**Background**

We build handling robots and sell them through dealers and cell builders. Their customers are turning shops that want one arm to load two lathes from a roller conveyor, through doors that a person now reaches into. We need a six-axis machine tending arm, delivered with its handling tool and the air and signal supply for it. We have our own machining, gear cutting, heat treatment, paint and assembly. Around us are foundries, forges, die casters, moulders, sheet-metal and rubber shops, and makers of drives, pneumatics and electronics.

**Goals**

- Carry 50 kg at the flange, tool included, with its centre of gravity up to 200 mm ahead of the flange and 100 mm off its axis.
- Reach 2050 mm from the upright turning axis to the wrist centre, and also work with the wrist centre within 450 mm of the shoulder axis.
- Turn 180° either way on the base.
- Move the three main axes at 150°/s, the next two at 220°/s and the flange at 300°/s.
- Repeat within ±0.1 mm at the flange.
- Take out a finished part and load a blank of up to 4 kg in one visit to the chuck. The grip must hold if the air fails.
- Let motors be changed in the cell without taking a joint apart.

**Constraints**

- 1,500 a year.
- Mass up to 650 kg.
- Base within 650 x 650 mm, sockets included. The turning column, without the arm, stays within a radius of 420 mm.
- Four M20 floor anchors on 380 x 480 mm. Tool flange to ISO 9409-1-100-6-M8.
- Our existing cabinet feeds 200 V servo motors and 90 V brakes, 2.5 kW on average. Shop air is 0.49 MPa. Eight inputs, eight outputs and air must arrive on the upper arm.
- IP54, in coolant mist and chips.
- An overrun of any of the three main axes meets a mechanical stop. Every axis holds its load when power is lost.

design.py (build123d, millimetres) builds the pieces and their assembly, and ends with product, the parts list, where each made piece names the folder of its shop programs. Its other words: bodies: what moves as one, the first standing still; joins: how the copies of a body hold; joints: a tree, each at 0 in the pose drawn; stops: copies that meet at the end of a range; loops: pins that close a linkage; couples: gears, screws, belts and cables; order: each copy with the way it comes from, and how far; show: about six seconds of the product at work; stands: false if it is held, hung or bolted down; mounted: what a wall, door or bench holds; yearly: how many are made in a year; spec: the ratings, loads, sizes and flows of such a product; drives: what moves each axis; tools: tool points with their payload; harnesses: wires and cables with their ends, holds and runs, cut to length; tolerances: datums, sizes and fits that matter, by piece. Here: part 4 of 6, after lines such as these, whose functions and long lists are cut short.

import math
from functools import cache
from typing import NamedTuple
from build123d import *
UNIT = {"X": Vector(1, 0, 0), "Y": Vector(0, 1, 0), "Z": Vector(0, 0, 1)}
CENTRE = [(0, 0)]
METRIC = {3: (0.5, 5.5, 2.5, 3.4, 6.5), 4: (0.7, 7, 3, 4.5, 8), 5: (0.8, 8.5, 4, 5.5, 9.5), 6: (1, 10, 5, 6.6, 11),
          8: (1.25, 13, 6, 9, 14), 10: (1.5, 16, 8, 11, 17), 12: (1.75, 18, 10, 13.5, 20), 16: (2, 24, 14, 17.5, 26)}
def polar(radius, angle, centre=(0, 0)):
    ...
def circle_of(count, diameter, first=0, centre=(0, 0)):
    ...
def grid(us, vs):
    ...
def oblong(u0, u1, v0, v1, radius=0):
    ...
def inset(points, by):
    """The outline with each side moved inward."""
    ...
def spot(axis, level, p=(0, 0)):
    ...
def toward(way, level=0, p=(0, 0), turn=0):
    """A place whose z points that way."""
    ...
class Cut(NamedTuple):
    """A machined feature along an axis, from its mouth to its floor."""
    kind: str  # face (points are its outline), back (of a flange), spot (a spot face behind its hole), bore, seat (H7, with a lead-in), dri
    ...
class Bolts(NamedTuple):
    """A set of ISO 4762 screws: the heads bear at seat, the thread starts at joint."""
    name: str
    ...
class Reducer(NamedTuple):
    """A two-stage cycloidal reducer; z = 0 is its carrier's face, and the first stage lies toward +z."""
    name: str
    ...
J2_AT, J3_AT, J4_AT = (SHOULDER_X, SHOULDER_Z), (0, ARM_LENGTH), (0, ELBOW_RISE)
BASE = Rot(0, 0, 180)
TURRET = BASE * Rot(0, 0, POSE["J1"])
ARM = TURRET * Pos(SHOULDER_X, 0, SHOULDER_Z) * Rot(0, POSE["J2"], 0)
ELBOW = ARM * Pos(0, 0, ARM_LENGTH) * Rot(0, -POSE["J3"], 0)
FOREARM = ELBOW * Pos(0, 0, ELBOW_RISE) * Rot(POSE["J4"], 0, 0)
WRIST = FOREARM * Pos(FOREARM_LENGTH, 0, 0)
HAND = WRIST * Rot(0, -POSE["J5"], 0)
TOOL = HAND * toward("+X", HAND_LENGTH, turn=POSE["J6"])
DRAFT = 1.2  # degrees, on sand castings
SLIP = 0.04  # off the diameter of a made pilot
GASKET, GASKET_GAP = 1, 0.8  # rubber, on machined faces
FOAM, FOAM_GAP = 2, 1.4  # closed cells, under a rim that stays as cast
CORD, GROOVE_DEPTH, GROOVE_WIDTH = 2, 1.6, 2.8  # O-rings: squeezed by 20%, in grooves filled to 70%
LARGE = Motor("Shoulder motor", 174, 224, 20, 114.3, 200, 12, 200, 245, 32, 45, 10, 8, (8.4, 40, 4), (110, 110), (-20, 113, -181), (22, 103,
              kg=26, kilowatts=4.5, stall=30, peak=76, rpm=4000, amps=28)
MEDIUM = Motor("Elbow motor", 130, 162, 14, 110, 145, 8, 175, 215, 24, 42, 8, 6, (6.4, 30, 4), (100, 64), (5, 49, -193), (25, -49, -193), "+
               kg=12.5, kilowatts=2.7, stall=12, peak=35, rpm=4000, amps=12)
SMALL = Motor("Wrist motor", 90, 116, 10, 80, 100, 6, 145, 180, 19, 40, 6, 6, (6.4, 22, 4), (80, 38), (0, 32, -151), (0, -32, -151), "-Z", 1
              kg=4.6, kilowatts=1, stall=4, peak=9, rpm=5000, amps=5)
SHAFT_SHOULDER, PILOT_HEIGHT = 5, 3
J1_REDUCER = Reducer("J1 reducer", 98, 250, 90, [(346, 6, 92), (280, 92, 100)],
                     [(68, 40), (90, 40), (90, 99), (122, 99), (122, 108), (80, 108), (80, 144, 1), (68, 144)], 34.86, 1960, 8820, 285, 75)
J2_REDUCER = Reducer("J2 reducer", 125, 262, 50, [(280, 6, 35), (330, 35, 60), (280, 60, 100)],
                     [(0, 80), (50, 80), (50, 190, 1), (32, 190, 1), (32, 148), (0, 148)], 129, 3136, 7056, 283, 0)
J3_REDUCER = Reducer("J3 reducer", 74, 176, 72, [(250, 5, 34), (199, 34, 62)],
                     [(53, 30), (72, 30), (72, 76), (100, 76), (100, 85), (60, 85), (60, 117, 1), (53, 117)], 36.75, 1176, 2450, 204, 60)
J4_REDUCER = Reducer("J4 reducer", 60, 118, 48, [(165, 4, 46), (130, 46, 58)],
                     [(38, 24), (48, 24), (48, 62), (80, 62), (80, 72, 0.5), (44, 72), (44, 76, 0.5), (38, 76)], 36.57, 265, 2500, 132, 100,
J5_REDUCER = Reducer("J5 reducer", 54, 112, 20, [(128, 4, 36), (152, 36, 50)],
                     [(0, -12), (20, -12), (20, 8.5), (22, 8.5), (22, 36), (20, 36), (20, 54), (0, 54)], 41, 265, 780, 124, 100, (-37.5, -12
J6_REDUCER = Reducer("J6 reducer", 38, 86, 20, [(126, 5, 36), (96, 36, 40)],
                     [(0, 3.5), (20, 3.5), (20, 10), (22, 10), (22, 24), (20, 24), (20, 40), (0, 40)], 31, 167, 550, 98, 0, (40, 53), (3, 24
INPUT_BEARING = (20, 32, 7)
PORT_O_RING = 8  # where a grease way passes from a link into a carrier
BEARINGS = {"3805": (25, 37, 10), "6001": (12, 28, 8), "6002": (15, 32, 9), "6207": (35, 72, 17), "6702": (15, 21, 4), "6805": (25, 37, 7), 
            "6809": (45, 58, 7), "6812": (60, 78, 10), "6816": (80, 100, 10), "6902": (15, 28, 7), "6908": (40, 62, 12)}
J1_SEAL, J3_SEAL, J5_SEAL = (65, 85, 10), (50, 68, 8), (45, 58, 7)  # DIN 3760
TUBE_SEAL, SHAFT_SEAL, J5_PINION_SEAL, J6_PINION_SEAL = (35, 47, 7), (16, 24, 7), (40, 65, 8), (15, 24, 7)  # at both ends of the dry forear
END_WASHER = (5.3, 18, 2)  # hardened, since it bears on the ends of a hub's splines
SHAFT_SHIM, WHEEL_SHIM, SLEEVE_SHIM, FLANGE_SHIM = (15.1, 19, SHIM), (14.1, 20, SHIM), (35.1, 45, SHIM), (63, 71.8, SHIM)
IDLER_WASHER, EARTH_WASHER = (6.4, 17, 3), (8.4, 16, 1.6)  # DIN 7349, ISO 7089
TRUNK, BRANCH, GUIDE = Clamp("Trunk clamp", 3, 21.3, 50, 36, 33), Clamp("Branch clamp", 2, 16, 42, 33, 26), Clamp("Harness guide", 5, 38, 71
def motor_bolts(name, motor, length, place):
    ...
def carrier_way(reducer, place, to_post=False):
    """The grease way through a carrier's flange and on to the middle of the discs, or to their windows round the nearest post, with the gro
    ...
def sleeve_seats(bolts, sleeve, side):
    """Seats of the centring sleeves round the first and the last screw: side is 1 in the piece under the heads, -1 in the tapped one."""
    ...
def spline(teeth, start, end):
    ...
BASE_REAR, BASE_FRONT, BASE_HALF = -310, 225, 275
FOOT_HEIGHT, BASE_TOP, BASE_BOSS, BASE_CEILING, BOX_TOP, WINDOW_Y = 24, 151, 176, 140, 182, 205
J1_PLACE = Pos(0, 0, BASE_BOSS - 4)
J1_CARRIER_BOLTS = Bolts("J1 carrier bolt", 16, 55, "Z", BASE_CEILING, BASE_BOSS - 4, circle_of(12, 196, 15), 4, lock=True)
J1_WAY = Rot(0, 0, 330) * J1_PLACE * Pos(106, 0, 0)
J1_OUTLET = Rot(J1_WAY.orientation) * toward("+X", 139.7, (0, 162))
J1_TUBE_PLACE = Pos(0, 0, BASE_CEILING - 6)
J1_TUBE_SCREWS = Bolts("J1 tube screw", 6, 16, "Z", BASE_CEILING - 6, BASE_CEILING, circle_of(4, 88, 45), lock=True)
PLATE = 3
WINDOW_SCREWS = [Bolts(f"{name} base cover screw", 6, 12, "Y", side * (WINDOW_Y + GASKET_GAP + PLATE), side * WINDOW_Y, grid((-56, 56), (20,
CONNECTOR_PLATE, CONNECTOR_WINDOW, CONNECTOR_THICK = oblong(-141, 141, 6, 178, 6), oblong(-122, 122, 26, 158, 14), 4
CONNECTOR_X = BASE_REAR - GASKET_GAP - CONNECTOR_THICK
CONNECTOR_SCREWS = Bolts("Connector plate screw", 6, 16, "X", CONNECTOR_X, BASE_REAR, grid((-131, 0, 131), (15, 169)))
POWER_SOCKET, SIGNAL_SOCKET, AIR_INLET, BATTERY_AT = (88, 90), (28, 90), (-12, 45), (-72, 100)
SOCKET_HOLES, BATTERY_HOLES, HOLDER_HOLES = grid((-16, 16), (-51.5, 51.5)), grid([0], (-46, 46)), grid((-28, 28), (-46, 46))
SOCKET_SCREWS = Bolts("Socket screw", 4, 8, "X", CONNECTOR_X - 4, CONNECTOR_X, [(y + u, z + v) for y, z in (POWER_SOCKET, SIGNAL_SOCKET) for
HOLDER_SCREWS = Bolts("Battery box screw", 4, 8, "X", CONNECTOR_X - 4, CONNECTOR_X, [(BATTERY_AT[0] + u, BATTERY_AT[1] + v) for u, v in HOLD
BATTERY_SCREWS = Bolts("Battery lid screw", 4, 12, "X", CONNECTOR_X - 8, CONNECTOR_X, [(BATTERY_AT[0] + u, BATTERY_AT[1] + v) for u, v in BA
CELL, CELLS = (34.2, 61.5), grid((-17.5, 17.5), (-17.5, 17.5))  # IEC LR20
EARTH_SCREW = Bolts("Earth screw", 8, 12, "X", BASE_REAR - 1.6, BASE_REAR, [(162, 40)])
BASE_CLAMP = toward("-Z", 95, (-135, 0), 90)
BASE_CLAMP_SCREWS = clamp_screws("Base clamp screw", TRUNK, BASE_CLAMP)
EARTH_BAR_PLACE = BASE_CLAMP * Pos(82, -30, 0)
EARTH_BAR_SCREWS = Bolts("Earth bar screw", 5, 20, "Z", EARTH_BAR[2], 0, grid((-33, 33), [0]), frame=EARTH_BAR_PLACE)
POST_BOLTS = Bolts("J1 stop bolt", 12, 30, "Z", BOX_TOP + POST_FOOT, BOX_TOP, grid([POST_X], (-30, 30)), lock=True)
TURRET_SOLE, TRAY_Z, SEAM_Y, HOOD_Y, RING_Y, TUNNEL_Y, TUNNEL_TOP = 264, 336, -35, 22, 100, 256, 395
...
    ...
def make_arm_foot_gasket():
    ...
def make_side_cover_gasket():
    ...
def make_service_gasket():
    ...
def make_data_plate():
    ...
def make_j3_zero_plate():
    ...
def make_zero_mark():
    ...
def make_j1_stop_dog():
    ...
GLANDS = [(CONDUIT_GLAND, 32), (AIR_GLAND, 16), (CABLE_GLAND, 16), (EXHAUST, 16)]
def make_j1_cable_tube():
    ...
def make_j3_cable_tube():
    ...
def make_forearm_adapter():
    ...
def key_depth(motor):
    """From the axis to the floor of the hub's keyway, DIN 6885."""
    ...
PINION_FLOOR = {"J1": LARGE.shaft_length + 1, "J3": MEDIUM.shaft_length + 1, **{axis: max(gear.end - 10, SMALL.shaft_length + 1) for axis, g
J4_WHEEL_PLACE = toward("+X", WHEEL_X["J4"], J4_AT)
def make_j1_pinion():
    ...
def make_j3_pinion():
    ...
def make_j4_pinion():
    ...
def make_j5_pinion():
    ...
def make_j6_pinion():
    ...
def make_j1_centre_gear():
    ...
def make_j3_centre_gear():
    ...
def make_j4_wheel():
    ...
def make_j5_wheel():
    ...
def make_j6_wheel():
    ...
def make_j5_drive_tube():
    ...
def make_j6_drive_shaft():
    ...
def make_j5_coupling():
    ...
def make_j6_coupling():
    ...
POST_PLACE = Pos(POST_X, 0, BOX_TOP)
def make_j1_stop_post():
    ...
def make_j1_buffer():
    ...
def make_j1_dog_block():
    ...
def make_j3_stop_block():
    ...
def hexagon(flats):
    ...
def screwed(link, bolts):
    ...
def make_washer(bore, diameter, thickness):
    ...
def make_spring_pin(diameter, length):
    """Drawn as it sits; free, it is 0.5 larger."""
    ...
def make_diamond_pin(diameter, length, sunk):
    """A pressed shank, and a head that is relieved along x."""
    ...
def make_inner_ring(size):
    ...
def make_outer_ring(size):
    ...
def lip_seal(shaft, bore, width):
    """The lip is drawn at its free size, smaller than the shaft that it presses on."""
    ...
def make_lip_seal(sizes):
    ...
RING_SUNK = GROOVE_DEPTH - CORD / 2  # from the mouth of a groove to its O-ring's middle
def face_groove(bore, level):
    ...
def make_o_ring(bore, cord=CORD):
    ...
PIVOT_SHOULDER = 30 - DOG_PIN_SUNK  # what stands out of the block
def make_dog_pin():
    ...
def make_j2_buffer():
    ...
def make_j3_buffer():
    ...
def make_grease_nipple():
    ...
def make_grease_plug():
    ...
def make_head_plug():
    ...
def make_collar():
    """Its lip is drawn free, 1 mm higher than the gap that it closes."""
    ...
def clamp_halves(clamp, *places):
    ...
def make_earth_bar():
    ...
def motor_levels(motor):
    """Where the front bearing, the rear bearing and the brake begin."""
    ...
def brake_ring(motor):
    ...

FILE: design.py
def make_motor_stator(motor):
    journal, seat, width = motor.bearing
    front, rear, _ = motor_levels(motor)
    half, bore, (_, (brake, back), (_, plate), _) = motor.square / 2, round(0.54 * motor.square), brake_ring(motor)
    flats = motor.circle / 2 - METRIC[motor.bolt][1] / 2 - 2
    with BuildPart() as part:
        prism("Z", circle_of(4, 2 * flats * math.sqrt(2)), -motor.body, 0)
        rounds("Z", CENTRE, motor.corner, -motor.flange, 0)
        prism("Z", oblong(-half, half, -half, half), -motor.body, 0, Mode.INTERSECT)
        turned([(0, 0), (motor.pilot - SLIP, 0), (motor.pilot - SLIP, PILOT_HEIGHT, 0.5), (0, PILOT_HEIGHT)])
        for mouth, diameter in ((motor.power, motor.plug), (motor.signal, 12)):
            socket = Pos(*mouth) * toward(motor.out)
            rounds("Z", CENTRE, diameter, -10, 0, frame=socket)
            if motor.out != "-Z":
                side = max(15, diameter / 2 + 3)
                prism("Z", oblong(-side, side, -side - 4, side + 4, 4), -40, -10, frame=socket)
        turned([(0, 5), (journal + 0.2, 5), (journal + 0.2, -4), (seat, -4), (seat, front), (bore, front), (bore, rear + width), (seat, rear + width), (seat, rear),
                (journal + 6, rear), (journal + 6, plate), (brake, plate), (brake, back), (11, back), (11, -motor.body), (0, -motor.body)], mode=Mode.SUBTRACT)
        turned(face_groove(motor.o_ring, -GROOVE_DEPTH), mode=Mode.SUBTRACT)
        machine(motor_bolts("", motor, 0, Location()).cleared())
    return part.part


def shaft_end(motor):
    return [Cut("tap", "end screw", "Z", motor.shaft_length, motor.shaft_length - 3 * motor.end_screw, CENTRE, motor.end_screw)]


def make_motor_rotor(motor):
    journal, _, width = motor.bearing
    front, rear, _ = motor_levels(motor)
    core, shoulder = round(0.54 * motor.square) - 2, journal + 5
    with BuildPart() as part:
        turned([(0, motor.shaft_length), (motor.shaft, motor.shaft_length, 0.5), (motor.shaft, SHAFT_SHOULDER), (journal, SHAFT_SHOULDER), (journal, front),
                (shoulder, front), (shoulder, front - 8), (core, front - 8), (core, rear + width + 6), (shoulder, rear + width + 6), (shoulder, rear + width),
                (journal, rear + width), (journal, rear), (10, rear), (10, -motor.body - 15), (0, -motor.body - 15)])
        prism("X", oblong(-motor.key / 2, motor.key / 2, 8, motor.shaft_length - 2, 0.45 * motor.key), 0, key_depth(motor) - 0.3)
        machine(shaft_end(motor))
    return part.part


def make_motor_bearing(motor):
    return turning(ring(*motor.bearing[:2], 0, motor.bearing[2], 0.5))


def make_motor_brake(motor):
    return turning(brake_ring(motor))


def make_motor_encoder(motor):
    x, y = motor.cap[0] / 2, motor.cap[1] / 2
    with BuildPart() as part:
        prism("Z", oblong(-x, x, -y, y, 0.7 * y), -motor.length, -motor.body)
        fillet(part.edges().group_by(Axis.Z)[0], 4)
        rounds("Z", CENTRE, 10.2, -motor.body - 16, -motor.body, Mode.SUBTRACT)
    return part.part


def motor_bearings(motor, places):
    bearing = make_motor_bearing(motor)
    return [place * Pos(0, 0, z) * bearing for place in places for z in motor_levels(motor)[:2]]



class Fitted(NamedTuple):
    """A reducer in its place, with the screws as its case, its carrier and its input see them."""
    sizes: Reducer
    case: Location
    carrier: Location
    input: Location
    case_cuts: list
    carrier_cuts: list
    input_cuts: list


def stub_end(reducer):
    end, way = (reducer.stub[0], 1) if reducer.stub[0] < 0 else (reducer.stub[1], -1)
    return [Cut("tap", "end screw", "Z", end, end + 11 * way, CENTRE, 5)]


REDUCERS = {
    "J1": Fitted(J1_REDUCER, TURRET * J1_PLACE, BASE * J1_PLACE, TURRET * J1_PLACE,
                 J1_CASE_BOLTS.of(J1_PLACE).cleared(), J1_CARRIER_BOLTS.of(J1_PLACE).tapped() + carrier_way(J1_REDUCER, J1_WAY, to_post=True),
                 J1_WHEEL_SCREWS.of(J1_PLACE).tapped()),
    "J2": Fitted(J2_REDUCER, TURRET * J2_PLACE, ARM * J2_CARRIER, TURRET * J2_PLACE,
                 J2_CASE_BOLTS.of(J2_PLACE).cleared() + [cut._replace(floor=J2_REDUCER.case[1][1]) for cut in J2_RING_BOLTS.of(J2_PLACE).tapped()],
                 J2_CARRIER_BOLTS.of(J2_CARRIER).tapped() + carrier_way(J2_REDUCER, J2_CARRIER.inverse() * J2_INLET),
                 [*J2_DRAW_BOLT.of(J2_PLACE).cleared(), Cut("face", "keyway", "Z", 190, 149, oblong(0, key_depth(LARGE), -LARGE.key / 2, LARGE.key / 2))]),
    "J3": Fitted(J3_REDUCER, ELBOW * J3_PLACE, ARM * J3_CARRIER, ELBOW * J3_PLACE,
                 J3_CASE_BOLTS.of(J3_PLACE).cleared(), J3_CARRIER_BOLTS.of(J3_CARRIER).tapped() + carrier_way(J3_REDUCER, J3_CARRIER.inverse() * J3_INLET),
                 J3_WHEEL_SCREWS.of(J3_PLACE).tapped()),
    "J4": Fitted(J4_REDUCER, ELBOW * J4_PLACE, FOREARM * J4_CARRIER, ELBOW * J4_PLACE,
                 J4_CASE_BOLTS.of(J4_PLACE).cleared(), J4_CARRIER_BOLTS.of(J4_CARRIER).tapped() + carrier_way(J4_REDUCER, J4_CARRIER.inverse() * ADAPTER_PLACE * J4_WAY, to_post=True),
                 J4_WHEEL_SCREWS.of(J4_PLACE).tapped()),
    "J5": Fitted(J5_REDUCER, HAND * J5_PLACE, WRIST * J5_PLACE, WRIST * J5_PLACE * Rot(0, 0, -180 / LARGE_MITRE),
                 J5_CASE_BOLTS.of(J5_PLACE).cleared(), J5_CARRIER_BOLTS.of(J5_PLACE).cleared() + [Cut("drill", "pins", "Z", 0, CARRIER_PIN[1] / 2 + 1, CARRIER_PINS, CARRIER_PIN[0])],
                 stub_end(J5_REDUCER)),
    "J6": Fitted(J6_REDUCER, HAND * J6_PLACE, HAND * J6_PLACE, HAND * J6_PLACE,
                 J6_CASE_BOLTS.of(J6_PLACE).cleared(), FLANGE_BOLTS.of(TOOL.inverse() * HAND * J6_PLACE).tapped(), stub_end(J6_REDUCER)),
}
CRANK = 0.3  # diameter of the crankshafts, as a share of the span


def case_profile(reducer):
    steps = [(d - SLIP, z) for d, *levels in reducer.case for z in levels]
    return [(reducer.carrier, steps[0][1]), (*steps[0], 0.5), *steps[1:-1], (*steps[-1], 0.5), (reducer.carrier, steps[-1][1])]


def carrier_flanges(reducer):
    """A hollow input is guided in the rear flange; a solid one passes clear, on the motor's shaft or in bearings of its own."""
    passage = reducer.sun + (0.1 if reducer.shaft[0][0] else 3)
    bore = passage if reducer.shaft[0][1] < 0 else reducer.shaft[0][0]
    lip, web = reducer.case[0][1] - 0.5, reducer.level(0.34)
    return ([(bore, 0), (reducer.carrier - SLIP, 0, 0.5), (reducer.carrier - SLIP, lip), (reducer.journal, lip), (reducer.journal, web), (bore, web)],
            ring(passage, reducer.journal, reducer.level(0.63), reducer.level(0.82)))


def main_bearing(reducer):
    bore, diameter, width = reducer.bearing
    return ring(bore + 0.06, diameter, 0, width)


def main_bearing_places(reducer):
    return [Pos(0, 0, level) for level in (reducer.level(0.34) - reducer.bearing[2], reducer.level(0.64))]


def main_seal(reducer):
    return lip_seal(reducer.journal, reducer.carrier, reducer.level(0.33) - reducer.bearing[2] - reducer.case[0][1])


def disc_profile(reducer):
    return ring(reducer.sun + 4, round(0.975 * reducer.carrier), 0, reducer.level(0.14))


def crank_profile(reducer):
    shaft, planet = round(CRANK * reducer.span), reducer.span - 0.4
    return [(0, reducer.level(0.34)), (shaft, reducer.level(0.34)), (shaft, reducer.level(0.84)), (planet, reducer.level(0.84)), (planet, reducer.level(0.93)), (0, reducer.level(0.93))]


def disc_places(reducer):
    """The two discs run half a turn apart."""
    throw = round(reducer.carrier / 180, 1)
    return [Pos(throw, 0, reducer.level(0.34)), Pos(-throw, 0, reducer.level(0.63) - reducer.level(0.14))]


def case_ring_level(reducer):
    """The middle of the case's O-ring: in the flange's face, or round the pilot where the bolts leave no room there."""
    return reducer.level(0.45) if reducer.case_ring < reducer.case[0][0] < reducer.case[-1][0] else reducer.case[-1][1] - RING_SUNK


def make_reducer_case(axis):
    reducer = REDUCERS[axis].sizes
    level, pilot = case_ring_level(reducer), min(d for d, *_ in reducer.case)
    with BuildPart() as part:
        turned(case_profile(reducer))
        turned(face_groove(reducer.case_ring, level - CORD / 2) if reducer.case_ring > pilot
               else ring(pilot - 2 * GROOVE_DEPTH, pilot, level - GROOVE_WIDTH / 2, level + GROOVE_WIDTH / 2), mode=Mode.SUBTRACT)
        for place in main_bearing_places(reducer) if reducer.heavy else ():
            turned(main_bearing(reducer), mode=Mode.SUBTRACT, frame=place)
        machine(REDUCERS[axis].case_cuts)
    return part.part


def make_reducer_carrier(axis):
    reducer = REDUCERS[axis].sizes
    with BuildPart() as part:
        rounds("Z", reducer.posts, reducer.post, reducer.level(0.34), reducer.level(0.63))
        for flange in carrier_flanges(reducer):
            turned(flange)
        rounds("Z", reducer.cranks, round(CRANK * reducer.span), reducer.level(0.34), reducer.length, Mode.SUBTRACT)
        if reducer.carrier_ring:
            turned(face_groove(reducer.carrier_ring, 0), mode=Mode.SUBTRACT)
        if reducer.input_bearings:
            turned(ring(0, INPUT_BEARING[1], reducer.input_bearings[0], reducer.input_bearings[1] + INPUT_BEARING[2]), mode=Mode.SUBTRACT)
        machine(REDUCERS[axis].carrier_cuts)
    return part.part


def make_reducer_input(axis):
    reducer = REDUCERS[axis].sizes
    with BuildPart() as part:
        if reducer.stub:
            turned(ring(0, SPLINE + 2, *reducer.stub))
            hobbed(spline(SPLINE, *reducer.stub))
        turned(reducer.shaft)
        machine(REDUCERS[axis].input_cuts)
    return part.part


def make_reducer_disc(axis):
    reducer = REDUCERS[axis].sizes
    with BuildPart() as part:
        turned(disc_profile(reducer))
        rounds("Z", reducer.posts, reducer.post + round(reducer.carrier / 55), 0, reducer.length, Mode.SUBTRACT)
        rounds("Z", reducer.cranks, round(1.7 * CRANK * reducer.span), 0, reducer.length, Mode.SUBTRACT)
    return part.part


def make_reducer_crank(axis):
    reducer = REDUCERS[axis].sizes
    with BuildPart() as part:
        turned(crank_profile(reducer))
        for place in disc_places(reducer):
            rounds("Z", CENTRE, round(1.7 * CRANK * reducer.span), 0, reducer.level(0.14), frame=place)
    return part.part


def reducer_bearings(axis):
    reducer, case, *_ = REDUCERS[axis]
    return at_each(main_bearing_places(reducer), turning(main_bearing(reducer)), case)


def input_bearings(axis):
    reducer, _, carrier, *_ = REDUCERS[axis]
    return at_each([Pos(0, 0, level) for level in reducer.input_bearings], make_washer(*INPUT_BEARING), carrier)


def reducer_seal(axis):
    reducer, case, *_ = REDUCERS[axis]
    return case * Pos(0, 0, reducer.case[0][1]) * turning(main_seal(reducer))


def case_o_ring(axis):
    reducer, case, *_ = REDUCERS[axis]
    return case * Pos(0, 0, case_ring_level(reducer)) * make_o_ring(reducer.case_ring)


def carrier_o_ring(axis):
    reducer, _, carrier, *_ = REDUCERS[axis]
    return carrier * Pos(0, 0, RING_SUNK) * make_o_ring(reducer.carrier_ring)


def reducer_discs(axis):
    return at_each([REDUCERS[axis].carrier * place for place in disc_places(REDUCERS[axis].sizes)], make_reducer_disc(axis))


def reducer_cranks(axis):
    return at_each([REDUCERS[axis].carrier * Pos(*at) for at in REDUCERS[axis].sizes.cranks], make_reducer_crank(axis))


def at_each(places, piece, link=Location(), shift=Location()):
    return [link * place * shift * piece for place in places]


# ================================================================ bought: sockets, battery, fittings and grippers

BULKHEADS = {16: (19, 24, 8), 25: (29, 32, 4), 32: (36, 38, 5)}  # by thread: flats of the body, flats and height of the nut
SOCKET_HEIGHT, INSERT_DEPTH, MODULE_PITCH = 29, 14, 14.7
BATTERY_FLANGE = oblong(-43, 43, -52, 52, 8)


def make_base_socket(power_modules):
    """A bulkhead housing of size 16 B with its locking pins and four modules: a power module has three large and four small contacts, the others twelve small ones."""
    with BuildPart() as part:
        prism("Z", oblong(-21.5, 21.5, -56.5, 56.5, 4), 0, 4)
        prism("Z", oblong(-21, 21, -46.5, 46.5, 5), 0, SOCKET_HEIGHT)
        prism("Z", oblong(-17, 17, -42.5, 42.5, 3), -INSERT_DEPTH, 0)
        rounds("X", grid((-25, 25), [15]), 7, -26, 26)
        prism("Z", oblong(-18, 18, -43, 43, 3), 21, SOCKET_HEIGHT, Mode.SUBTRACT)
        for k in range(4):
            module = Pos(0, (k - 1.5) * MODULE_PITCH, 0)
            rounds("Z", grid((-10.5, -3.5, 3.5, 10.5), [4.6] if k < power_modules else (-4.6, 0, 4.6)), 3, 13, 21, Mode.SUBTRACT, module)
            if k < power_modules:
                rounds("Z", grid((-10, 0, 10), [-2.5]), 7, 13, 21, Mode.SUBTRACT, module)
        rounds("Z", SOCKET_HOLES, 4.5, 0, 4, Mode.SUBTRACT)
    return part.part


def make_battery_box():
    with BuildPart() as part:
        prism("Z", BATTERY_FLANGE, 0, 4)
        prism("Z", oblong(-39, 39, -39, 39, 12), -CELL[1], 0)
        rounds("Z", CELLS, CELL[0] + 0.2, 4 - CELL[1], 4, Mode.SUBTRACT)
        rounds("Z", BATTERY_HOLES + HOLDER_HOLES, 4.5, 0, 4, Mode.SUBTRACT)
    return part.part


def make_battery_lid():
    return plate(Plate(BATTERY_FLANGE, 4, [(BATTERY_HOLES, 4.5), (HOLDER_HOLES, 8)]))


def make_cell():
    return turning([(0, 0), (CELL[0], 0, 0.5), (CELL[0], CELL[1] - 1.5, 0.5), (9, CELL[1] - 1.5), (9, CELL[1]), (0, CELL[1])])


def make_bulkhead(thread, bore, outside, inside):
    """A gland, union or socket that a nut holds in a plate."""
    flats = BULKHEADS[thread][0]
    with BuildPart() as part:
        turned([(0, -inside), (thread, -inside, 0.7), (thread, 7), (flats, 7), (flats, outside, 1.5), (0, outside)])
        prism("Z", hexagon(flats), 0, 5)
        if bore:
            rounds("Z", CENTRE, bore, -inside, outside, Mode.SUBTRACT)
    return part.part


def make_lock_nut(thread):
    _, flats, height = BULKHEADS[thread]
    return plate(Plate(hexagon(flats), height, [(CENTRE, thread)]))


def make_spacer():
    return plate(Plate(hexagon(10), BOX_DEPTH, [(CENTRE, 5)]))


def make_standoff():
    return turning(ring(3, 4.2, 0, BOARD_LIFT))


REGULATOR_CUTS = [Cut("tap", "manifold screws", "Y", 0, 11, grid([0], (-18, 18)), 5), Cut("drill", "ports", "Y", 0, 20, grid(PORT_SPREAD, [0]), 4.5)]


def make_regulator():
    with BuildPart() as part:
        turned([(0, -38), (46, -38, 2), (46, 42, 3), (36, 42), (36, 54, 2), (26, 54), (26, 51), (0, 51)], at=(0, 24))
        prism("Y", oblong(-18, 18, -28, 28, 3), 0, 12)
        machine(REGULATOR_CUTS)
    return part.part


def make_silencer():
    with BuildPart() as part:
        add(make_bulkhead(16, 0, 34, 14))
        rounds("Z", CENTRE, 6, -14, 30, Mode.SUBTRACT)
        for axis, levels in (("X", (13, 23)), ("Y", (18, 27))):
            rounds(axis, grid([0], levels), 3, -12, 12, Mode.SUBTRACT)
    return part.part


def make_pressure_switch():
    diameter, length = PRESSURE_BODY
    with BuildPart() as part:
        turned([(0, -5), (5, -5, 0.4), (5, 4), (diameter, 4), (diameter, length, 2), (0, length)])
        prism("Z", hexagon(12), 0, 5)
    return part.part


GAUGE_PORT = [Cut("tap", "gauge port", "Y", MANIFOLD[2], MANIFOLD[2] + 7, [(PRESSURE_SWITCH.position.X, BOX_Y - BOX_SHEET - PRESSURE_SWITCH.position.Y)], 5)]


def make_manifold():
    x0, x1, z0, z1, depth = MANIFOLD
    with BuildPart() as part:
        prism("Z", oblong(x0, x1, z0, z1, 3), 0, depth)
        for z in (z0 + 2, z0 + 35):
            prism("Z", oblong(x0 + 5, x1 - 5, z, z + 18, 2), depth, depth + 12)
        rounds("Z", MANIFOLD_SCREWS.points, 5.5, 0, depth, Mode.SUBTRACT)
        rounds("Z", REGULATOR_PORTS, 4.5, 0, 20, Mode.SUBTRACT)
        rounds("Y", [(EXHAUST.position.X, BOX_Y - BOX_SHEET - EXHAUST.position.Y)], 6, z0, z0 + 15, Mode.SUBTRACT)
        machine(GAUGE_PORT)
    return part.part

def make_strap():
    cord = 4.5
    loop = outline(oblong(LID_Y - LID_SHEET - cord, BOX_Y + cord, BOX_OUTLINE[2] - 4 - cord, BOX_OUTLINE[3] + 4 + cord, 3 + cord), Plane.YZ).wire()
    with BuildPart() as part:
        with BuildSketch(Plane(loop @ 0, z_dir=loop % 0)):
            Circle(cord)
        sweep(path=loop)
    return part.part


def make_coupler():
    with BuildPart() as part:
        prism("Z", oblong(-34, 34, -17, 17, 8), 0, 8)
        prism("Z", oblong(-16, 16, -16, 16, 6), 7, COUPLER_HEIGHT)
        rounds("Z", grid((-3.5, 3.5), (-3.5, 3.5)), 4, 19, COUPLER_HEIGHT, Mode.SUBTRACT)
        rounds("Z", COUPLER_SCREWS.points, 5.5, 0, 8, Mode.SUBTRACT)
        for side in (-1, 1):
            rounds("X", grid((-3.5, 3.5), [22]), 3, side * 3.5, side * 16, Mode.SUBTRACT)
            rounds("X", [(0, SENSOR_SOCKETS_Z)], 8, side * 15, side * 19)
            for x in (-6, 6):  # the check valves' caps
                prism("Y", hexagon(8), side * 15, side * 19, frame=Pos(x, 0, 26))
    return part.part


# Pins in the piston's head run in the slanted slots of the jaws, a wedge of 3 to 1
PISTON = [(0, 5), (40, 5), (40, 13), (16, 13), (16, 41), (40, 41), (40, 49), (0, 49)]
CYLINDER = [(0, 5), (40.06, 5), (40.06, 13 + PISTON_STROKE), (16.06, 13 + PISTON_STROKE), (16.06, 40), (41, 40), (41, 75), (0, 75)]
JAW_WINGS = (11, -13, -7)  # half width, from, to
JAW_TAIL = [(-12.5, -49), (-1.5, -49), (-1.5, -16), (-18, -16), (-18, -32.5)]
JAW_PIN, PIN_D, TAIL_HALF, AIR_PORTS = (-6, -45), 4, 3, (6, 30)
WEDGE = math.degrees(math.atan2(PISTON_STROKE, JAW_STROKE))


def jaw_ways(places, ports=Location()):
    turned(CYLINDER, mode=Mode.SUBTRACT)
    rounds("X", grid([0], AIR_PORTS), 4, 12, CHUCK_D, Mode.SUBTRACT, ports)
    half, (wing, low, high) = FINGER_WIDTH / 2 + 0.03, JAW_WINGS
    for place in places:
        prism("X", oblong(-half, half, -16.03, 1), -13, 40, Mode.SUBTRACT, place)
        prism("X", oblong(-4, 4, -50, -16), -13, JAW_STROKE - 1, Mode.SUBTRACT, place)
        prism("X", oblong(-wing - 0.03, wing + 0.03, low - 0.03, high + 0.03), -13, 40, Mode.SUBTRACT, place)


def switch_outline(play=0):
    return inset(oblong(-SWITCH[0] / 2, SWITCH[0] / 2, -SWITCH[1] / 2, SWITCH[1] / 2, 3), -play)


def switch_slot(place):
    return [Cut("face", "switch slot", "Z", SWITCH[2], 0, switch_outline(0.1), frame=place), *SWITCH_SCREW._replace(frame=place).tapped()]


def make_piston_switch():
    return drilled_plate(Plate(switch_outline(), SWITCH[2]), SWITCH_SCREW.cleared())


def make_chuck_body():
    bolts = CHUCK_BOLTS.of(CHUCK)
    with BuildPart() as part:
        turned([(0, 0), (CHUCK_D, 0, 1), (CHUCK_D, 44), (CHUCK_D - 2, 45), (CHUCK_D, 46), (CHUCK_D, CHUCK_HEIGHT, 2), (0, CHUCK_HEIGHT)])
        jaw_ways(THREE_JAWS, CHUCK_PORTS)
        machine(bolts.cleared() + sleeve_seats(bolts, GRIPPER_SLEEVE, 1) + switch_slot(SWITCH_SEATS["Chuck"]))
    return part.part


def make_side_gripper_body():
    (width, thickness, start, end), bolts = SIDE_BODY, SIDE_BOLTS._replace(frame=SIDE_AXIS.inverse() * SIDE_GRIPPER)
    with BuildPart() as part:
        prism("Z", oblong(-width / 2, width / 2, -thickness / 2, thickness / 2, 2), CHUCK_HEIGHT - end + start, CHUCK_HEIGHT)
        jaw_ways(TWO_JAWS)
        machine(bolts.cleared() + sleeve_seats(bolts, GRIPPER_SLEEVE, 1) + switch_slot(SWITCH_SEATS["Side gripper"]))
    return part.part


def make_gripper_piston(places):
    with BuildPart() as part:
        turned(PISTON)
        for place in places:
            prism("X", oblong(-TAIL_HALF - 0.05, TAIL_HALF + 0.05, JAW_TAIL[0][1], 0), -16, 0, Mode.SUBTRACT, place)
            rounds("Y", [JAW_PIN], PIN_D - 0.05, -4, 4, frame=place)
    return part.part


def make_gripper_jaw():
    with BuildPart() as part:
        prism("X", oblong(-FINGER_WIDTH / 2, FINGER_WIDTH / 2, -16, JAW_TOP), -13, 15)
        prism("X", oblong(-JAW_WINGS[0], *JAW_WINGS), -13, 15)
        prism("Y", JAW_TAIL, -TAIL_HALF, TAIL_HALF)
        with BuildSketch(Plane.XZ):
            SlotCenterPoint((JAW_PIN[0] - JAW_STROKE / 2, JAW_PIN[1] + PISTON_STROKE / 2), polar(0.3, -WEDGE, JAW_PIN), PIN_D)
        extrude(amount=TAIL_HALF, both=True, mode=Mode.SUBTRACT)
        machine(FINGER_SCREWS.tapped() + sleeve_seats(FINGER_SCREWS, FINGER_SLEEVE, -1))
    return part.part


def make_centring_sleeve(bore, diameter, length):
    return turning(ring(bore, diameter - SLIP / 2, -length / 2, length / 2, 0.3))


def sleeve_places(bolts, *links):
    return [link * bolts.frame * toward("+" + bolts.axis, bolts.joint, bolts.points[k]) for link in links for k in (0, -1)]


# ================================================================ where the pieces stand

def on_x(level, turn=0):
    return toward("+X", level, turn=turn)


def up(level):
    return Pos(0, 0, level)


def behind(thickness):
    """The far side of a plate."""
    return toward("-Z", -thickness)


def on_rim(axis, level, diameter, angle=90, at=(0, 0)):
    """A place on a cylinder, with x along its axis."""
    return Plane(spot(axis, level, polar(diameter / 2, angle, at)), x_dir=UNIT[axis], z_dir=spot(axis, 0, polar(1, angle))).location


def end_screw(name, size, length, place, floor, washer=END_WASHER):
    return Bolts(f"{name} screw", size, length, "Z", floor + washer[2], floor, CENTRE, frame=place, lock=True)


MOTORS = {"J1": (LARGE, TURRET * J1_MOTOR, TURRET * J1_ROTOR), "J2": (LARGE, TURRET * J2_MOTOR, TURRET * J2_MOTOR), "J3": (MEDIUM, ELBOW * J3_MOTOR, ELBOW * J3_ROTOR),
          **{axis: (SMALL, ELBOW * WRIST_MOTORS[axis], ELBOW * WRIST_ROTORS[axis]) for axis in WRIST_MOTORS}}
STATORS = {motor: [stator for kind, stator, _ in MOTORS.values() if kind is motor] for motor in (LARGE, MEDIUM, SMALL)}
ROTORS = {motor: [rotor for kind, _, rotor in MOTORS.values() if kind is motor] for motor in (LARGE, MEDIUM, SMALL)}
ROTOR = {axis: rotor for axis, (_, _, rotor) in MOTORS.items()}
PINION_SCREWS = {axis: end_screw(f"{axis} pinion", MOTORS[axis][0].end_screw, length, ROTOR[axis], PINION_FLOOR[axis], MOTORS[axis][0].washer)
                 for axis, length in (("J1", 20), ("J3", 16), ("J4", 50), ("J5", 30), ("J6", 20))}
J5_MITRE, J6_MITRE = WRIST * toward("+Y", turn=180 / LARGE_MITRE), HAND * toward("-X", CROSS_X)
MITRE_SCREWS = {"J5": end_screw("J5 mitre wheel", 5, 10, J5_MITRE, mitre_blank(LARGE_MITRE)[0][1]),
                "J6": end_screw("J6 mitre wheel", 5, 10, J6_MITRE, mitre_blank(SMALL_MITRE)[0][1])}
SPUR_SCREWS = end_screw("Spur gear", 5, 10, toward("+Y"), SPUR.end)._replace(points=grid((0, CROSS_X), [0]))
SLEEVES = [toward("+Y", 0, (x, 0)) for x in (0, CROSS_X)]
CROSS_BEARINGS = [place * up(y) for place in SLEEVES for y in (29, 61)]
ON_PLATE = {at: toward("-X", CONNECTOR_X, at) for at in (POWER_SOCKET, SIGNAL_SOCKET, AIR_INLET, BATTERY_AT)}
ON_SERVICE = {at: toward("+X", SERVICE_SCREWS.seat, at) for at in (TOOL_SOCKET, AIR_OUTLET)}
DOG_PLACE = Pos(*DOG_AT, DOG_Z - PIVOT_SHOULDER + 0.1)
INLETS = [("turret", TURRET * TURRET_PORTS[0]), ("lower arm", ARM * J2_INLET), ("lower arm", ARM * J3_INLET), ("elbow", ELBOW * GEAR_CASE_PLACE * CASE_PORTS[0]),
          ("hand", HAND * J5_COVER_PLACE * up(27))]
OUTLETS = [*[("turret", TURRET * place) for place in TURRET_PORTS[1:]], *[("elbow", ELBOW * place) for place in (*ELBOW_PORTS, GEAR_CASE_PLACE * CASE_PORTS[1])],
           ("hand", HAND * toward("+Y", WRIST_COVER_SCREWS.seat, WRIST_PLUG)), ("hand", HAND * J6_OUTLET), ("base", BASE * J1_OUTLET), ("forearm", FOREARM * ADAPTER_PLACE * J4_OUTLET)]
PORT_O_RINGS = [*[ARM * toward("-Y", carrier.position.Y - RING_SUNK, (inlet.position.X, inlet.position.Z)) for carrier, inlet in ((J2_CARRIER, J2_INLET), (J3_CARRIER, J3_INLET))],
                BASE * J1_WAY * up(RING_SUNK), FOREARM * ADAPTER_PLACE * J4_WAY * up(-RING_SUNK)]
# Two marks at each axis; their lines meet at its zero, which tells the motor's turn when the robot is mastered
ZERO_MARKS = [
    ("base", "Base", BASE * Pos(-199, 0, BOX_TOP)), ("turret", "J1 reducer case", TURRET * on_rim("Z", BOX_TOP + 7, J1_REDUCER.case[0][0] - SLIP, 180)),
    ("turret", "J2 reducer case", TURRET * on_rim("Y", 117, J2_REDUCER.case[1][0] - SLIP, 180, J2_AT)),
    ("lower arm", "Lower arm", ARM * on_rim("Y", ARM_PARTING, DISC_D, 180) * Rot(0, -DRAFT, 0) * Pos(-34, 0, 0)),
    ("elbow", "J3 reducer case", ELBOW * on_rim("Y", 140, J3_REDUCER.case[0][0] - SLIP, J3_ZERO)),
    ("lower arm", "Lower arm", ARM * on_rim("Y", ARM_PARTING, 226.2, J3_ZERO, J3_AT) * Rot(0, -DRAFT, 0) * Pos(-14, 0, 0)),
    ("elbow", "J4 reducer case", ELBOW * on_rim("X", 248, J4_REDUCER.case[0][0] - SLIP, at=J4_AT)), ("forearm", "Forearm adapter", FOREARM * on_rim("X", 266.5, ROOT_D)),
    ("forearm", "Wrist body", WRIST * on_rim("Y", BARREL_LEFT - 8, BARREL_D)), ("hand", "Wrist fork", HAND * on_rim("Y", LEG_IN + 9, 2 * LEG[0][1])),
    ("hand", "J6 reducer case", HAND * on_rim("X", 144, J6_REDUCER.case[0][0] - SLIP)), ("tool", "Tool flange", TOOL * on_rim("Z", -13, 125))]
WORLD = Location()

if __name__ == "__main__":
    assembly = Compound(children=[
        BASE * make_base(),  # Base-1
        BASE * POST_PLACE * make_j1_stop_post(),  # J1 stop post-1
        BASE * POST_PLACE * make_j1_buffer(),  # J1 buffer-1
        *screwed(BASE, POST_BOLTS),  # J1 stop bolt, thread lock
        *screwed(BASE, J1_CARRIER_BOLTS),  # J1 carrier bolt, thread lock
        BASE * J1_TUBE_PLACE * make_j1_cable_tube(),  # J1 cable tube-1
        BASE * up(BASE_CEILING + RING_SUNK) * make_o_ring(J1_SEAL[0]),  # J1 tube O-ring-1
        *screwed(BASE, J1_TUBE_SCREWS),  # J1 tube screw, thread lock
        *at_each([across("Y", y).location for y in (WINDOW_Y + GASKET, -WINDOW_Y)], make_base_cover_gasket(), BASE),  # Base cover gasket
        *at_each([across("Y", y).location for y in (WINDOW_SCREWS[0].seat, -WINDOW_Y - GASKET_GAP)], make_base_cover(), BASE),  # Base cover
        *screwed(BASE, WINDOW_SCREWS[0]),  # Left base cover screw
        *screwed(BASE, WINDOW_SCREWS[1]),  # Right base cover screw
        BASE * across("X", BASE_REAR - GASKET).location * make_connector_gasket(),  # Connector gasket-1
        BASE * CONNECTOR_PLACE * make_connector_plate(),  # Connector plate-1
        *screwed(BASE, CONNECTOR_SCREWS),  # Connector plate screw
        BASE * ON_PLATE[POWER_SOCKET] * make_base_socket(3),  # Power socket-1
        BASE * ON_PLATE[SIGNAL_SOCKET] * make_base_socket(0),  # Signal socket-1
        *screwed(BASE, SOCKET_SCREWS),  # Socket screw
        BASE * ON_PLATE[BATTERY_AT] * make_battery_box(),  # Battery box-1
        *at_each([Pos(*at, 4 - CELL[1]) for at in CELLS], make_cell(), BASE * ON_PLATE[BATTERY_AT]),  # Cell
        BASE * ON_PLATE[BATTERY_AT] * up(4) * make_battery_lid(),  # Battery lid-1
        *screwed(BASE, HOLDER_SCREWS),  # Battery box screw
        *screwed(BASE, BATTERY_SCREWS),  # Battery lid screw
        BASE * toward("-X", BASE_REAR, *EARTH_SCREW.points) * make_washer(*EARTH_WASHER),  # Earth washer-1
        *screwed(BASE, EARTH_SCREW),  # Earth screw
        BASE * EARTH_BAR_PLACE * make_earth_bar(),  # Earth bar-1
        *screwed(BASE, EARTH_BAR_SCREWS),  # Earth bar screw
        ARM * EARTH_STUD.frame * make_washer(*TOOTHED_WASHER),  # Toothed washer-1
        *screwed(ARM, EARTH_STUD),  # Earth stud
        *at_each([BASE * ON_PLATE[AIR_INLET], ELBOW * ON_SERVICE[AIR_OUTLET], ELBOW * AIR_GLAND], make_bulkhead(16, 6, 18, 14)),  # Air union
        *at_each([BASE * ON_PLATE[AIR_INLET] * behind(CONNECTOR_THICK), ELBOW * ON_SERVICE[AIR_OUTLET] * behind(PLATE), *[ELBOW * place * behind(BOX_SHEET) for place, _ in GLANDS[1:]]], make_lock_nut(16)),  # Lock nut
        *clamp_halves(TRUNK, BASE * BASE_CLAMP, TURRET * TURRET_CLAMPS[1]),  # Trunk clamp
        *clamp_halves(BRANCH, TURRET * DUCT_CLAMP, ARM * ARM_CLAMPS[0], ARM * ARM_CLAMPS[1], ELBOW * ELBOW_CLAMP),  # Branch clamp
        *clamp_halves(GUIDE, TURRET * TURRET_CLAMPS[0]),  # Harness guide
        *screwed(BASE, BASE_CLAMP_SCREWS),  # Base clamp screw
        *screwed(TURRET, TURRET_CLAMP_SCREWS[0]),  # Middle turret clamp screw
        *screwed(TURRET, TURRET_CLAMP_SCREWS[1]),  # Rear turret clamp screw
        *screwed(TURRET, DUCT_CLAMP_SCREWS),  # Duct clamp screw
        *screwed(ARM, ARM_CLAMP_SCREWS[0]),  # Arm foot clamp screw
        *screwed(ARM, ARM_CLAMP_SCREWS[1]),  # Arm head clamp screw
        *screwed(ELBOW, ELBOW_CLAMP_SCREWS),  # Elbow clamp screw
        *at_each([place for _, place in INLETS], make_grease_nipple()),  # Grease nipple
        *at_each([place for _, place in OUTLETS], make_grease_plug()),  # Grease plug
        *at_each(PORT_O_RINGS, make_o_ring(PORT_O_RING)),  # Grease way O-ring
        *at_each([place for *_, place in ZERO_MARKS], make_zero_mark()),  # Zero mark

        REDUCERS["J1"].case * make_reducer_case("J1"),  # J1 reducer case-1
        REDUCERS["J1"].carrier * make_reducer_carrier("J1"),  # J1 reducer carrier-1
        REDUCERS["J1"].input * make_reducer_input("J1"),  # J1 reducer input-1
        reducer_seal("J1"),  # J1 reducer seal-1
        case_o_ring("J1"),  # J1 case O-ring-1
        carrier_o_ring("J1"),  # J1 carrier O-ring-1
        *reducer_bearings("J1"),  # J1 reducer bearing
        *reducer_discs("J1"),  # J1 reducer disc
        *reducer_cranks("J1"),  # J1 reducer crank
        REDUCERS["J2"].case * make_reducer_case("J2"),  # J2 reducer case-1
        REDUCERS["J2"].carrier * make_reducer_carrier("J2"),  # J2 reducer carrier-1
        REDUCERS["J2"].input * make_reducer_input("J2"),  # J2 reducer input-1
        reducer_seal("J2"),  # J2 reducer seal-1
        case_o_ring("J2"),  # J2 case O-ring-1
        *reducer_bearings("J2"),  # J2 reducer bearing
        *reducer_discs("J2"),  # J2 reducer disc
        *reducer_cranks("J2"),  # J2 reducer crank
        REDUCERS["J3"].case * make_reducer_case("J3"),  # J3 reducer case-1
        REDUCERS["J3"].carrier * make_reducer_carrier("J3"),  # J3 reducer carrier-1
        REDUCERS["J3"].input * make_reducer_input("J3"),  # J3 reducer input-1
        reducer_seal("J3"),  # J3 reducer seal-1
        case_o_ring("J3"),  # J3 case O-ring-1
        carrier_o_ring("J3"),  # J3 carrier O-ring-1
        *reducer_bearings("J3"),  # J3 reducer bearing
        *reducer_discs("J3"),  # J3 reducer disc
        *reducer_cranks("J3"),  # J3 reducer crank
        REDUCERS["J4"].case * make_reducer_case("J4"),  # J4 reducer case-1
        REDUCERS["J4"].carrier * make_reducer_carrier("J4"),  # J4 reducer carrier-1
        REDUCERS["J4"].input * make_reducer_input("J4"),  # J4 reducer input-1
        reducer_seal("J4"),  # J4 reducer seal-1
        case_o_ring("J4"),  # J4 case O-ring-1
        carrier_o_ring("J4"),  # J4 carrier O-ring-1
        *reducer_bearings("J4"),  # J4 reducer bearing
        *reducer_discs("J4"),  # J4 reducer disc
        *reducer_cranks("J4"),  # J4 reducer crank
        REDUCERS["J5"].case * make_reducer_case("J5"),  # J5 reducer case-1
        REDUCERS["J5"].carrier * make_reducer_carrier("J5"),  # J5 reducer carrier-1
        REDUCERS["J5"].input * make_reducer_input("J5"),  # J5 reducer input-1
        reducer_seal("J5"),  # J5 reducer seal-1
        case_o_ring("J5"),  # J5 case O-ring-1
        carrier_o_ring("J5"),  # J5 carrier O-ring-1
        *reducer_bearings("J5"),  # J5 reducer bearing
        *reducer_discs("J5"),  # J5 reducer disc
        *reducer_cranks("J5"),  # J5 reducer crank
        *input_bearings("J5"),  # J5 reducer input bearing
        REDUCERS["J6"].case * make_reducer_case("J6"),  # J6 reducer case-1
        REDUCERS["J6"].carrier * make_reducer_carrier("J6"),  # J6 reducer carrier-1
        REDUCERS["J6"].input * make_reducer_input("J6"),  # J6 reducer input-1
        reducer_seal("J6"),  # J6 reducer seal-1
        case_o_ring("J6"),  # J6 case O-ring-1
        *reducer_bearings("J6"),  # J6 reducer bearing
        *reducer_discs("J6"),  # J6 reducer disc
        *reducer_cranks("J6"),  # J6 reducer crank
        *input_bearings("J6"),  # J6 reducer input bearing

        *at_each(STATORS[LARGE], make_motor_stator(LARGE)),  # Shoulder motor stator
        *at_each(ROTORS[LARGE], make_motor_rotor(LARGE)),  # Shoulder motor rotor
        *motor_bearings(LARGE, STATORS[LARGE]),  # Shoulder motor bearing
        *at_each(STATORS[LARGE], make_motor_brake(LARGE)),  # Shoulder motor brake
        *at_each(STATORS[LARGE], make_motor_encoder(LARGE)),  # Shoulder motor encoder
        *at_each(STATORS[LARGE], make_o_ring(LARGE.o_ring), shift=up(-0.3 * CORD)),  # Shoulder motor O-ring
        *at_each(STATORS[MEDIUM], make_motor_stator(MEDIUM)),  # Elbow motor stator
        *at_each(ROTORS[MEDIUM], make_motor_rotor(MEDIUM)),  # Elbow motor rotor
        *motor_bearings(MEDIUM, STATORS[MEDIUM]),  # Elbow motor bearing
        *at_each(STATORS[MEDIUM], make_motor_brake(MEDIUM)),  # Elbow motor brake
        *at_each(STATORS[MEDIUM], make_motor_encoder(MEDIUM)),  # Elbow motor encoder
        *at_each(STATORS[MEDIUM], make_o_ring(MEDIUM.o_ring), shift=up(-0.3 * CORD)),  # Elbow motor O-ring
        *at_each(STATORS[SMALL], make_motor_stator(SMALL)),  # Wrist motor stator
        *at_each(ROTORS[SMALL], make_motor_rotor(SMALL)),  # Wrist motor rotor
        *motor_bearings(SMALL, STATORS[SMALL]),  # Wrist motor bearing
        *at_each(STATORS[SMALL], make_motor_brake(SMALL)),  # Wrist motor brake
        *at_each(STATORS[SMALL], make_motor_encoder(SMALL)),  # Wrist motor encoder
        *at_each(STATORS[SMALL], make_o_ring(SMALL.o_ring), shift=up(-0.3 * CORD)),  # Wrist motor O-ring

        TURRET * make_turret(),  # Turret-1
        TURRET * toward("-Z", J1_SEAL_Z + J1_SEAL[2]) * make_lip_seal(J1_SEAL),  # J1 tube seal-1
        TURRET * up(J1_BEARING_Z) * make_outer_ring("6816"),  # J1 gear bearing outer-1
        TURRET * up(J1_BEARING_Z) * make_inner_ring("6816"),  # J1 gear bearing inner-1
        TURRET * up(J1_WHEEL_Z) * make_j1_centre_gear(),  # J1 centre gear-1
        *screwed(TURRET, J1_WHEEL_SCREWS),  # J1 gear screw, thread lock
        *screwed(TURRET, J1_CASE_BOLTS),  # J1 case bolt, thread lock
        ROTOR["J1"] * make_j1_pinion(),  # J1 pinion-1
        ROTOR["J1"] * up(PINION_FLOOR["J1"]) * make_washer(*LARGE.washer),  # J1 pinion washer-1
        *screwed(WORLD, PINION_SCREWS["J1"]),  # J1 pinion screw, thread lock
        *screwed(TURRET, J1_MOTOR_BOLTS),  # J1 motor bolt, thread lock
        *screwed(TURRET, J2_MOTOR_BOLTS),  # J2 motor bolt, thread lock
        *screwed(TURRET, J2_DRAW_BOLT),  # J2 draw bolt, thread lock
        *screwed(TURRET, J2_RING_BOLTS),  # J2 ring bolt, thread lock
        *screwed(TURRET, J2_CASE_BOLTS),  # J2 case bolt, thread lock
        TURRET * make_j1_dog_block(),  # J1 dog block-1
        *screwed(TURRET, DOG_BOLTS),  # Dog block bolt, thread lock
        TURRET * toward("-Z", DOG_Z, DOG_AT) * make_dog_pin(),  # Dog pin, thread lock-1
        TURRET * DOG_PLACE * make_j1_stop_dog(),  # J1 stop dog-1
        *at_each(BUFFERS, make_j2_buffer(), TURRET),  # J2 buffer
        TURRET * DATA_PLATE * make_data_plate(),  # Data plate-1
        TURRET * make_motor_cover_seal(),  # Motor cover seal-1
        *at_each(COVER_WASHERS, make_washer(*COVER_WASHER), TURRET),  # Motor cover washer
        TURRET * make_motor_cover(),  # Motor cover-1
        *screwed(TURRET, UNDER_SCREWS),  # Lower tray screw

        *screwed(TURRET, TRAY_SCREWS),  # Tray screw
        *screwed(TURRET, SEAM_SCREWS),  # Motor cover screw
        *screwed(TURRET, REAR_SCREWS),  # Rear seam screw
        TURRET * DUCT_PLATE_PLACE * make_duct_plate(),  # Duct plate-1
        *screwed(TURRET, DUCT_BOLTS),  # Duct plate bolt, thread lock
        TURRET * toward("-Y", TUNNEL_Y, J2_AT) * make_collar(),  # Duct collar-1
        TURRET * across("Y", DUCT_Y + FOAM).location * make_duct_gasket(),  # Duct gasket-1
        TURRET * DUCT_PLACE * make_duct_cover(),  # Duct cover-1
        *screwed(TURRET, DUCT_SCREWS),  # Duct cover screw

        ARM * make_lower_arm(),  # Lower arm-1
        *screwed(ARM, J2_CARRIER_BOLTS),  # J2 carrier bolt, thread lock
        *screwed(ARM, J3_CARRIER_BOLTS),  # J3 carrier bolt, thread lock
        ARM * J3_TUBE_PLACE * make_j3_cable_tube(),  # J3 cable tube-1
        ARM * toward("-Y", HEAD_FLOOR - RING_SUNK, J3_AT) * make_o_ring(J3_SEAL[0]),  # J3 tube O-ring-1
        *screwed(ARM, J3_TUBE_SCREWS),  # J3 tube screw, thread lock
        ARM * across("Y", PAD_Y + GASKET).location * make_arm_foot_gasket(),  # Arm foot gasket-1
        ARM * FOOT_COVER_PLACE * make_arm_foot_cover(),  # Arm foot cover-1
        *screwed(ARM, FOOT_FLUSH_SCREWS),  # Foot cover flush screw
        *screwed(ARM, FOOT_COVER_SCREWS),  # Foot cover screw
        ARM * across("Y", HEAD_OUT + GASKET).location * make_arm_head_gasket(),  # Arm head gasket-1
        ARM * across("Y", HEAD_COVER_SCREWS.seat).location * make_arm_head_cover(),  # Arm head cover-1
        *screwed(ARM, HEAD_COVER_SCREWS),  # Head cover screw
        ARM * toward("+Y", HEAD_COVER_SCREWS.seat, HEAD_PLUG) * make_head_plug(),  # Head plug-1

        ELBOW * make_elbow_housing(),  # Elbow housing-1
        ELBOW * toward("+Y", J3_SEAL_Y) * make_lip_seal(J3_SEAL),  # J3 tube seal-1
        ELBOW * toward("+Y", J3_BEARING_Y) * make_outer_ring("6812"),  # J3 gear bearing outer-1
        ELBOW * toward("+Y", J3_BEARING_Y) * make_inner_ring("6812"),  # J3 gear bearing inner-1
        ELBOW * J3_WHEEL_PLACE * make_j3_centre_gear(),  # J3 centre gear-1
        *screwed(ELBOW, J3_WHEEL_SCREWS),  # J3 gear screw, thread lock
        *screwed(ELBOW, J3_CASE_BOLTS),  # J3 case bolt, thread lock
        ROTOR["J3"] * make_j3_pinion(),  # J3 pinion-1
        ROTOR["J3"] * up(PINION_FLOOR["J3"]) * make_washer(*MEDIUM.washer),  # J3 pinion washer-1
        *screwed(WORLD, PINION_SCREWS["J3"]),  # J3 pinion screw, thread lock
        *screwed(ELBOW, J3_MOTOR_BOLTS),  # J3 motor bolt, thread lock
        ROTOR["J4"] * make_j4_pinion(),  # J4 pinion-1
        ROTOR["J5"] * make_j5_pinion(),  # J5 pinion-1
        ROTOR["J6"] * make_j6_pinion(),  # J6 pinion-1
        *at_each([ROTOR[axis] * up(PINION_FLOOR[axis]) for axis in PINIONS], make_washer(*SMALL.washer)),  # Wrist pinion washer
        *screwed(WORLD, PINION_SCREWS["J4"]),  # J4 pinion screw, thread lock
        *screwed(WORLD, PINION_SCREWS["J5"]),  # J5 pinion screw, thread lock
        *screwed(WORLD, PINION_SCREWS["J6"]),  # J6 pinion screw, thread lock
        *screwed(ELBOW, WRIST_MOTOR_BOLTS["J4"]),  # J4 motor bolt, thread lock
        *screwed(ELBOW, WRIST_MOTOR_BOLTS["J5"]),  # J5 motor bolt, thread lock
        *screwed(ELBOW, WRIST_MOTOR_BOLTS["J6"]),  # J6 motor bolt, thread lock
        ELBOW * J4_WHEEL_PLACE * make_j4_wheel(),  # J4 wheel-1
        *screwed(ELBOW, J4_WHEEL_SCREWS),  # J4 gear screw, thread lock
        FOREARM * on_x(WHEEL_X["J5"]) * make_j5_wheel(),  # J5 wheel-1
        FOREARM * on_x(WHEEL_X["J6"], J6_TURN) * make_j6_wheel(),  # J6 wheel-1
        FOREARM * on_x(J6_BEARING_X) * make_outer_ring("3805"),  # J6 hub bearing outer-1
        FOREARM * on_x(J6_BEARING_X) * make_inner_ring("3805"),  # J6 hub bearing inner-1
        FOREARM * on_x(WHEEL_X["J5"]) * make_outer_ring("6805"),  # J6 wheel bearing outer-1
        FOREARM * on_x(WHEEL_X["J5"]) * make_inner_ring("6805"),  # J6 wheel bearing inner-1
        FOREARM * on_x(J4_BEARING_X) * make_outer_ring("6816"),  # J4 wheel bearing outer-1
        FOREARM * on_x(J4_BEARING_X) * make_inner_ring("6816"),  # J4 wheel bearing inner-1
        FOREARM * on_x(WHEEL_X["J4"] + BEARINGS["6808"][2]) * make_washer(*WAVE_SPRING),  # Wave washer-1
        FOREARM * on_x(WHEEL_X["J4"]) * make_outer_ring("6808"),  # J5 wheel bearing outer-1
        FOREARM * on_x(WHEEL_X["J4"]) * make_inner_ring("6808"),  # J5 wheel bearing inner-1
        *at_each([toward("+X", ELBOW_FRONT - 8, at, angle) for at, angle in zip(GEAR_CASE_DOWELS, DOWEL_ANGLES)], make_diamond_pin(6, 16, 8), ELBOW),  # Gear case diamond pin
        ELBOW * GEAR_CASE_PLACE * make_gear_case(),  # Gear case-1
        *screwed(ELBOW, GEAR_CASE_BOLTS),  # Gear case bolt, thread lock
        *screwed(ELBOW, J4_CASE_BOLTS),  # J4 case bolt, thread lock
        ELBOW * make_j3_stop_block(),  # J3 stop block-1
        *screwed(ELBOW, STOP_BOLTS),  # J3 stop bolt, thread lock
        *at_each([toward("+X", ELBOW_FRONT - STOP_PIN[1] / 2, at) for at in STOP_PINS], make_spring_pin(*STOP_PIN), ELBOW),  # J3 stop pin
        *at_each(STOP_PADS, make_j3_buffer(), ELBOW),  # J3 buffer
        *[screw for place in STOP_PADS for screw in screwed(ELBOW * place, BUFFER_SCREWS)],  # J3 buffer screw, thread lock
        ELBOW * ZERO_PLATE * make_j3_zero_plate(),  # J3 zero plate-1
        ELBOW * across("X", ELBOW_FRONT).location * make_service_gasket(),  # Service gasket-1
        ELBOW * across("X", ELBOW_FRONT + GASKET_GAP).location * make_service_plate(),  # Service plate-1
        *screwed(ELBOW, SERVICE_SCREWS),  # Service plate screw
        ELBOW * ON_SERVICE[TOOL_SOCKET] * make_bulkhead(25, 0, 20, 16),  # Tool socket-1
        ELBOW * ON_SERVICE[TOOL_SOCKET] * behind(PLATE) * make_lock_nut(25),  # Tool socket nut-1
        ELBOW * across("Y", BULGE_Y).location * make_side_cover_gasket(),  # Side cover gasket-1
        ELBOW * across("Y", BULGE_Y - GASKET_GAP).location * make_elbow_side_cover(),  # Elbow side cover-1
        *screwed(ELBOW, SIDE_COVER_SCREWS),  # Side cover screw
        ELBOW * RIM * make_elbow_gasket(),  # Elbow gasket-1
        ELBOW * ELBOW_COVER_PLACE * make_elbow_cover(),  # Elbow cover-1
        *screwed(ELBOW, ELBOW_COVER_SCREWS),  # Elbow cover screw

        FOREARM * ADAPTER_PLACE * make_forearm_adapter(),  # Forearm adapter-1
        FOREARM * on_x(ROOT_X + CORD / 2) * make_o_ring(ROOT_PILOT),  # Forearm O-ring-1
        FOREARM * ADAPTER_PLACE * toward("-Z", ADAPTER[-1][1]) * make_lip_seal(TUBE_SEAL),  # J5 tube seal-1
        FOREARM * on_x(SHAFT_X["J5"]) * toward("-Z", SHAFT_SEAL[2] + 1) * make_lip_seal(SHAFT_SEAL),  # J6 shaft seal-1
        *screwed(FOREARM, J4_CARRIER_BOLTS),  # J4 carrier bolt, thread lock
        FOREARM * make_forearm(),  # Forearm-1
        *screwed(FOREARM, ROOT_BOLTS),  # Forearm bolt, thread lock
        FOREARM * on_x(SHAFT_X["J5"]) * make_j5_drive_tube(),  # J5 drive tube-1
        FOREARM * on_x(SHAFT_X["J6"], J6_TURN) * make_j6_drive_shaft(),  # J6 drive shaft-1
        FOREARM * on_x(COUPLING_X - COUPLING_LENGTH / 2) * make_j5_coupling(),  # J5 coupling-1
        FOREARM * on_x(COUPLING_X - COUPLING_LENGTH / 2, J6_TURN) * make_j6_coupling(),  # J6 coupling-1
        FOREARM * on_x(PILOT_FLOOR) * make_washer(*FLANGE_SHIM),  # Wrist flange shim-1
